**Background**

Repair shops and roll makers turn and grind heavy shafts between centres. On long jobs the tailstock centre stands still while the shaft rubs on it, and the point wears until the work runs out of true. They need a dead centre for Morse 5 sockets that keeps its point longer. It must also serve in the headstock, where it turns with the work.

**Goals**

- Run-out of point to shank: 0.01 mm at most.
- 200 working hours between regrinds, greased, at 500 rpm and 2 kN thrust.
- Ten regrinds, each taking 0.1 mm off the flank.
- Works cost of €60 at most, at 3,000 a year.

**Constraints**

- Socket: Morse 5 to DIN 228, Ø44.399 mm at the gauge line, 1:19.002 on the diameter. The shank's rear face lies 129.5 mm behind the gauge line.
- Work: 60° centre holes, 13 to 16 mm across at the mouth.
- Loads: 8 kN thrust and 5 kN side load, acting where the point is 9 mm across.
- The point stands 60 to 80 mm ahead of the gauge line, so that the tool or wheel can reach the shaft's end.
- Nothing outside the socket is over 50 mm across.
- Mass: 2.2 kg at most, for changing with one hand.
- Shank surface: at least 50 HRC, against scoring.
- Release: 6 kN at most after full thrust. Behind the socket the machines have an ejector, a flat-ended screw or bar 20 to 28 mm across.
- Environment: water-based coolant, chips and grinding grit.

The maker is a machine-tool accessory firm with milling, surface and cylindrical grinding, sawing, CNC turning, gear cutting, heat treatment, brazing, welding and a measuring room. It buys in castings, forgings, bar, bearings, springs, carbide and plating.

---

**What the shaft does to the point**

1. **The rubbing contact sets the material problem.** On a 60° cone, 2 kN of thrust gives 2,000 / sin 30° = 4,000 N of normal force. With greased friction taken as 0.1 and a 4.5 mm radius, the torque is 1.8 N m. At 500 rpm that is about 94 W, made in a contact at most 16 mm across. At 8 kN the torque rises to 7.2 N m.

2. **The side load sets the strength problem.** The 5 kN acts 7.8 mm behind the apex. In the headstock the centre turns under this load, so the bending reverses every turn.

**A point that does not soften**

3. **The point is tungsten carbide, grade K20.** A one-piece hardened steel centre is cheapest, but steel tempered at 200 °C softens if the rubbing film gets hotter than that. Carbide keeps its hardness there.

4. **Carbide is kept to the point and its root.** A full carbide cone, 44.7 mm across at its base, has a volume of about 20,250 mm³ and weighs some 295 g before it has any root. The chosen tip weighs 63 g, and the cost aim decides for it.

5. **The tip is Ø18 mm.** The largest hole is 16 mm at the mouth. A Ø16 tip would put the joint right under the hole's rim. With Ø18 the rim bears on carbide, 1.7 mm along the axis from the joint. The point ends in a flat of Ø0.6 mm, which sits in the hole's pilot bore and carries nothing.

6. **Bending in the carbide is low.** The worst section is where the cone is 13.5 mm across, 3.9 mm behind the load: 5,000 × 3.9 / (π × 13.5³ / 32) = 81 MPa. K20 breaks in bending at around 2,000 MPa.

**Holding carbide in steel**

7. **The tip is silver brazed into a blind seat.** A shrink fit is the alternative. Carbide expands less than steel, by about 7 × 10⁻⁶ per kelvin, so a seat 100 K warmer opens by 0.013 mm. The fit would have to start tighter than that, with seat and root both ground. Braze accepts the root as sintered, which saves that grinding.

8. **The root is 12 mm long.** Ten regrinds move the cone back by 10 × 0.1 / sin 30° = 2 mm and leave 8.4 mm of straight wall in the joint. If shear on the wall alone carries the side load's moment, the stress is 5,000 × 12.2 / (π × 9² × 8.4) = 29 MPa. A 6 mm root would see about 76 MPa by the same sum.

9. **The seat sets its own gap.** It is Ø18.3 mm and 11.9 mm deep, with a 1.3 mm × 45° corner. The root's 1 mm chamfer lands on that corner, which centres the tip and holds it 0.15 mm off wall and floor. A root of Ø18 ± 0.1 mm gives 0.1 to 0.2 mm at the wall. Radii of 0.5 mm at the ends of the corner cone ease the quench and still clear the chamfer of a root at nominal size.

10. **The seat has no vent.** Filler melts on the floor and rises, driving flux and gas out at the mouth. A cross hole would collect coolant and grit.

**Wedging in the socket and coming out again**

11. **The taper is stop and drive in one.** The tangent of its half-angle is 0.026, well under the friction, taken as 0.1, so it stays wedged. Seating with 8 kN gives 8,000 / 0.126 = 63 kN of normal force. At a mean radius of 20.6 mm that holds about 130 N m, against 7.2 N m of rubbing. No tang or key is needed.

12. **The ejector pushes on the rear face.** A draw-off nut threaded on the 44.7 mm body and kept within 50 mm would have only 2.65 mm of wall a side outside its thread. The rear face offers a flat ring from Ø12.5 to Ø31 mm instead. The estimated release force is 63 kN × (0.1 − 0.026) = 4.7 kN.

13. **The tail is thinner than the taper.** At Ø36 mm it clears the continued line of the taper by at least 0.79 mm a side, so bruises from the ejector stay off the socket. Its edge has a 2.5 mm radius.

**Reach without a slender neck**

14. **A parallel land carries the nose forward.** The taper runs 5.7 mm past the gauge line to Ø44.7 mm. With the cone directly on it, the point would stand only 44 mm out. A 26 mm land brings it to 70 mm. A thinner neck would give tools more room but bend more. At full section the side load makes 5,000 × 62.7 / (π × 44.4³ / 32) = 36 MPa at the gauge line.

**Steel and process for 3,000 a year**

15. **The body is 100Cr6 bearing steel, turned from Ø50 mm bar.** It hardens to about 60 HRC at the skin in one heating and quench. A case-hardening steel needs hours of carburising first. A forging would save less than 1 kg of steel per piece and needs dies. The mass limit allows a solid body, so there is no lightening bore.

16. **Hardening comes before brazing.** The carbide is then never quenched. The taper ends 37 mm behind the seat's floor, so the nose can be heated to 720 °C while a water-cooled socket keeps the shank hard.

17. **The cone is finished after brazing.** Steel, filler and carbide are ground as one surface. The steel runs out to a 30° feather edge at the joint. Turning leaves 0.4 mm on the cone's radius, so this edge is formed only once it is bonded.

**Making**

- Body: saw, face, centre drill, then turn tail and taper with 0.2 mm a side for grinding. Reverse into soft jaws; turn land and nose and bore the seat in the same chucking. Harden at 840 °C, quench in oil, temper at 200 °C.
- Rear centre hole: 4 mm pilot, 60° cone to Ø8.5 mm, 120° countersink to Ø12.5 mm. The countersink keeps the ejector off the cone's rim.
- Bought: sintered carbide centre-tip blank to DIN 8012, D18, 60°, K20, with stock on its cone; silver filler Ag50CuZnNi. Root length and chamfer are to be confirmed on the supplier's drawing.

**Assembly**

1. Blast and degrease the seat; degrease the root.
2. Stand the body nose up in the cooled socket; put flux and a filler disc in the seat.
3. Lower the tip in along the axis and heat the nose by induction.
4. Turn the tip in the melt, press it onto the corner and cool slowly.
5. Wash off the flux. Grind the point to 0.1 mm over size, then the centre hole.
6. Grind taper and land between those two datums.
7. Finish the cone with the taper in a master socket. Check run-out, oil and cap.

**Check against the brief**

| Target | Verdict |
|---|---|
| Morse 5 shank, rear face at 129.5 mm | Met |
| 60° holes, 13 to 16 mm | Met; carbide to Ø18 mm |
| 8 kN thrust, 5 kN side load | To be tested under reversing load, for the braze at 29 MPa and the softened steel round it; by calculation 81 MPa in the carbide and 36 MPa at the gauge line |
| Run-out 0.01 mm | To be tested on each piece |
| 200 hours between regrinds | To be tested |
| Ten regrinds | Met in length, with 10 mm of root left; the braze on it is to be tested, as above |
| Point 60 to 80 mm out | Met; 70 mm new, 68 mm after the last regrind |
| 50 mm across | Met; 44.7 mm |
| 2.2 kg | Met; 1.9 kg |
| Shank 50 HRC | About 60 expected; to be tested after brazing |
| Release within 6 kN | To be tested; 4.7 kN estimated |
| Coolant and grit | To be tested; the seat is closed, but the bare steel can rust and is oiled for storage |
| €60 | Not costed; served by the small tip, unground root, bar stock and single hardening |

Trade-offs accepted: brazing softens the steel round the seat, to an estimated 30 to 35 HRC, so work must run on the carbide only. The feather edge depends on a sound braze. The carbide can chip if knocked, so the point is capped for storage.

design.py (build123d, millimetres) builds the pieces and their assembly, and ends with product, the parts list, where each made piece names the folder of its shop programs. Its other words: joins: how the copies of a body hold; order: each copy with the way it comes from, and how far; stands: false if it is held, hung or bolted down; mounted: what a wall, door or bench holds; part_of: the larger machine; yearly: how many are made in a year; spec: the ratings, loads, sizes and flows of such a product.

FILE: design.py
"""Carbide-tipped dead centre, Morse taper 5, after DIN 806."""
from math import radians, tan

from build123d import *


APEX_Z = 200  # from the rear face to the cone's apex
POINT_ANGLE = 60  # fits centre holes to DIN 332
POINT_D = 0.6  # flat on the sharp point, the least that the grinder leaves
LAND_D = 44.7

# Shank: Morse taper 5, DIN 228
GAUGE_D = 44.399
GAUGE_Z = 129.5
TAPER = 1 / 19.002  # on the diameter

# Tail: takes the ejector's blows, clear of the socket
TAIL_D = 36
TAIL_L = 6.5
TAIL_EDGE_R = 2.5
SHOULDER_L = 1.5
SHOULDER_R = 0.8

# Rear centre hole, DIN 332-B 4 x 8.5: the outer countersink keeps the ejector off its rim
PILOT_D = 4
PILOT_DEPTH = 9
CENTRE_D = 8.5
GUARD_D = 12.5
GUARD_ANGLE = 120
DRILL_ANGLE = 118

# Carbide tip, DIN 8012, and its seat
TIP_D = 18
ROOT_L = 12
ROOT_CHAMFER = 1
SEAT_R = 0.5  # in the seat's corners, for the quench
BRAZE_GAP = 0.15  # at the seat's wall and floor; 0.1 to 0.2 round a root as sintered


def cone_length(d, angle=POINT_ANGLE):
    """From a cone's apex to where it is d across."""
    return d / 2 / tan(radians(angle / 2))


TAPER_Z = TAIL_L + SHOULDER_L
SMALL_D = GAUGE_D - (GAUGE_Z - TAPER_Z) * TAPER
LAND_Z = GAUGE_Z + (LAND_D - GAUGE_D) / TAPER
NOSE_Z = APEX_Z - cone_length(LAND_D)
LENGTH = APEX_Z - cone_length(POINT_D)
TIP_L = ROOT_L + cone_length(TIP_D - POINT_D)
TIP_Z = LENGTH - TIP_L
SEAT_D = TIP_D + 2 * BRAZE_GAP
SEAT_CHAMFER = ROOT_CHAMFER + 2 * BRAZE_GAP
MOUTH_Z = APEX_Z - cone_length(SEAT_D)
FLOOR_Z = TIP_Z - BRAZE_GAP
CENTRE_Z = cone_length(GUARD_D - CENTRE_D, GUARD_ANGLE)
PILOT_Z = CENTRE_Z + cone_length(CENTRE_D - PILOT_D)
AXIS_HEIGHT = LAND_D / 2


def make_body():
    with BuildPart() as body:
        # Tail, shoulder, Morse taper, land, and the nose, which runs flush into the tip
        with BuildSketch(Plane.XZ):
            Polygon((0, 0), (TAIL_D / 2, 0), (TAIL_D / 2, TAIL_L), (SMALL_D / 2, TAPER_Z),
                    (LAND_D / 2, LAND_Z), (LAND_D / 2, NOSE_Z), (SEAT_D / 2, MOUTH_Z), (0, MOUTH_Z), align=None)
            fillet(vertices().sort_by_distance((TAIL_D / 2, 0))[0], TAIL_EDGE_R)
            fillet(vertices().sort_by_distance((TAIL_D / 2, TAIL_L))[0], SHOULDER_R)
        revolve(axis=Axis.Z)

        # Blind seat: its conical corner centres the tip's root and stops it one braze gap above the floor
        with BuildSketch(Plane.XZ):
            Polygon((0, FLOOR_Z), (SEAT_D / 2 - SEAT_CHAMFER, FLOOR_Z), (SEAT_D / 2, FLOOR_Z + SEAT_CHAMFER),
                    (SEAT_D / 2, MOUTH_Z), (0, MOUTH_Z), align=None)
            fillet(vertices().sort_by_distance((SEAT_D / 2, FLOOR_Z))[:2], SEAT_R)
        revolve(axis=Axis.Z, mode=Mode.SUBTRACT)

        # Rear centre hole
        with BuildSketch(Plane.XZ):
            Polygon((0, 0), (GUARD_D / 2, 0), (CENTRE_D / 2, CENTRE_Z), (PILOT_D / 2, PILOT_Z),
                    (PILOT_D / 2, PILOT_DEPTH), (0, PILOT_DEPTH + cone_length(PILOT_D, DRILL_ANGLE)), align=None)
        revolve(axis=Axis.Z, mode=Mode.SUBTRACT)
    return body.part


def make_tip():
    with BuildPart() as tip:
        # Round root and point
        with BuildSketch(Plane.XZ):
            Polygon((0, 0), (TIP_D / 2, 0), (TIP_D / 2, ROOT_L), (POINT_D / 2, TIP_L), (0, TIP_L), align=None)
        revolve(axis=Axis.Z)
        chamfer(tip.faces().sort_by(Axis.Z)[0].edges(), ROOT_CHAMFER)
    return tip.part


if __name__ == "__main__":
    assembly = Compound(children=[
        Location((0, 0, AXIS_HEIGHT), (0, 90, 0)) * make_body(),  # Body-1
        Location((TIP_Z, 0, AXIS_HEIGHT), (0, 90, 0)) * make_tip(),  # Tip-1
    ])

WORK_AT = [APEX_Z - cone_length(TIP_D) / 2, 0, AXIS_HEIGHT]  # the work bears halfway up the carbide

product = {
    "name": "Carbide-tipped dead centre MT5",
    "yearly": 3000,
    "part_of": "lathe",
    "stands": False,
    "mounted": ["Body-1"],  # not bolted: friction holds it in the lathe's Morse socket
    "pieces": {
        "Body": {"folder": "body", "material": "bearing steel 100Cr6", "finish": "ground steel"},
        # A sintered blank with stock on its cone; drawn as it is once ground together with the nose
        "Tip": {"bought": f"carbide centre tip blank DIN 8012, D{TIP_D}, {POINT_ANGLE} deg, grade K20",
                "material": "tungsten carbide", "finish": "tungsten carbide", "grams": 63},
    },
    # Silver brazed (Ag50CuZnNi, 720 C) by an induction coil round the nose only, after hardening and before grinding
    "joins": [["Tip-1", "Body-1", "solder"]],  # the filler, ground flush with the cone, is not drawn
    "order": [{"put": ["Body-1"]}, {"put": ["Tip-1"], "from": [1, 0, 0], "travel": 2 * ROOT_L}],
    "spec": {
        "size": [LENGTH, LAND_D, LAND_D],
        "grams": 1900,
        "mates": [["Body-1", "MT5 shank"]],
        "loads": [
            {"on": "Tip-1", "newtons": 8000, "way": [-1, 0, 0], "at": WORK_AT},  # the quill's thrust
            {"on": "Tip-1", "newtons": 5000, "way": [0, 0, -1], "at": WORK_AT},  # the work's weight and the cut
        ],
    },
}
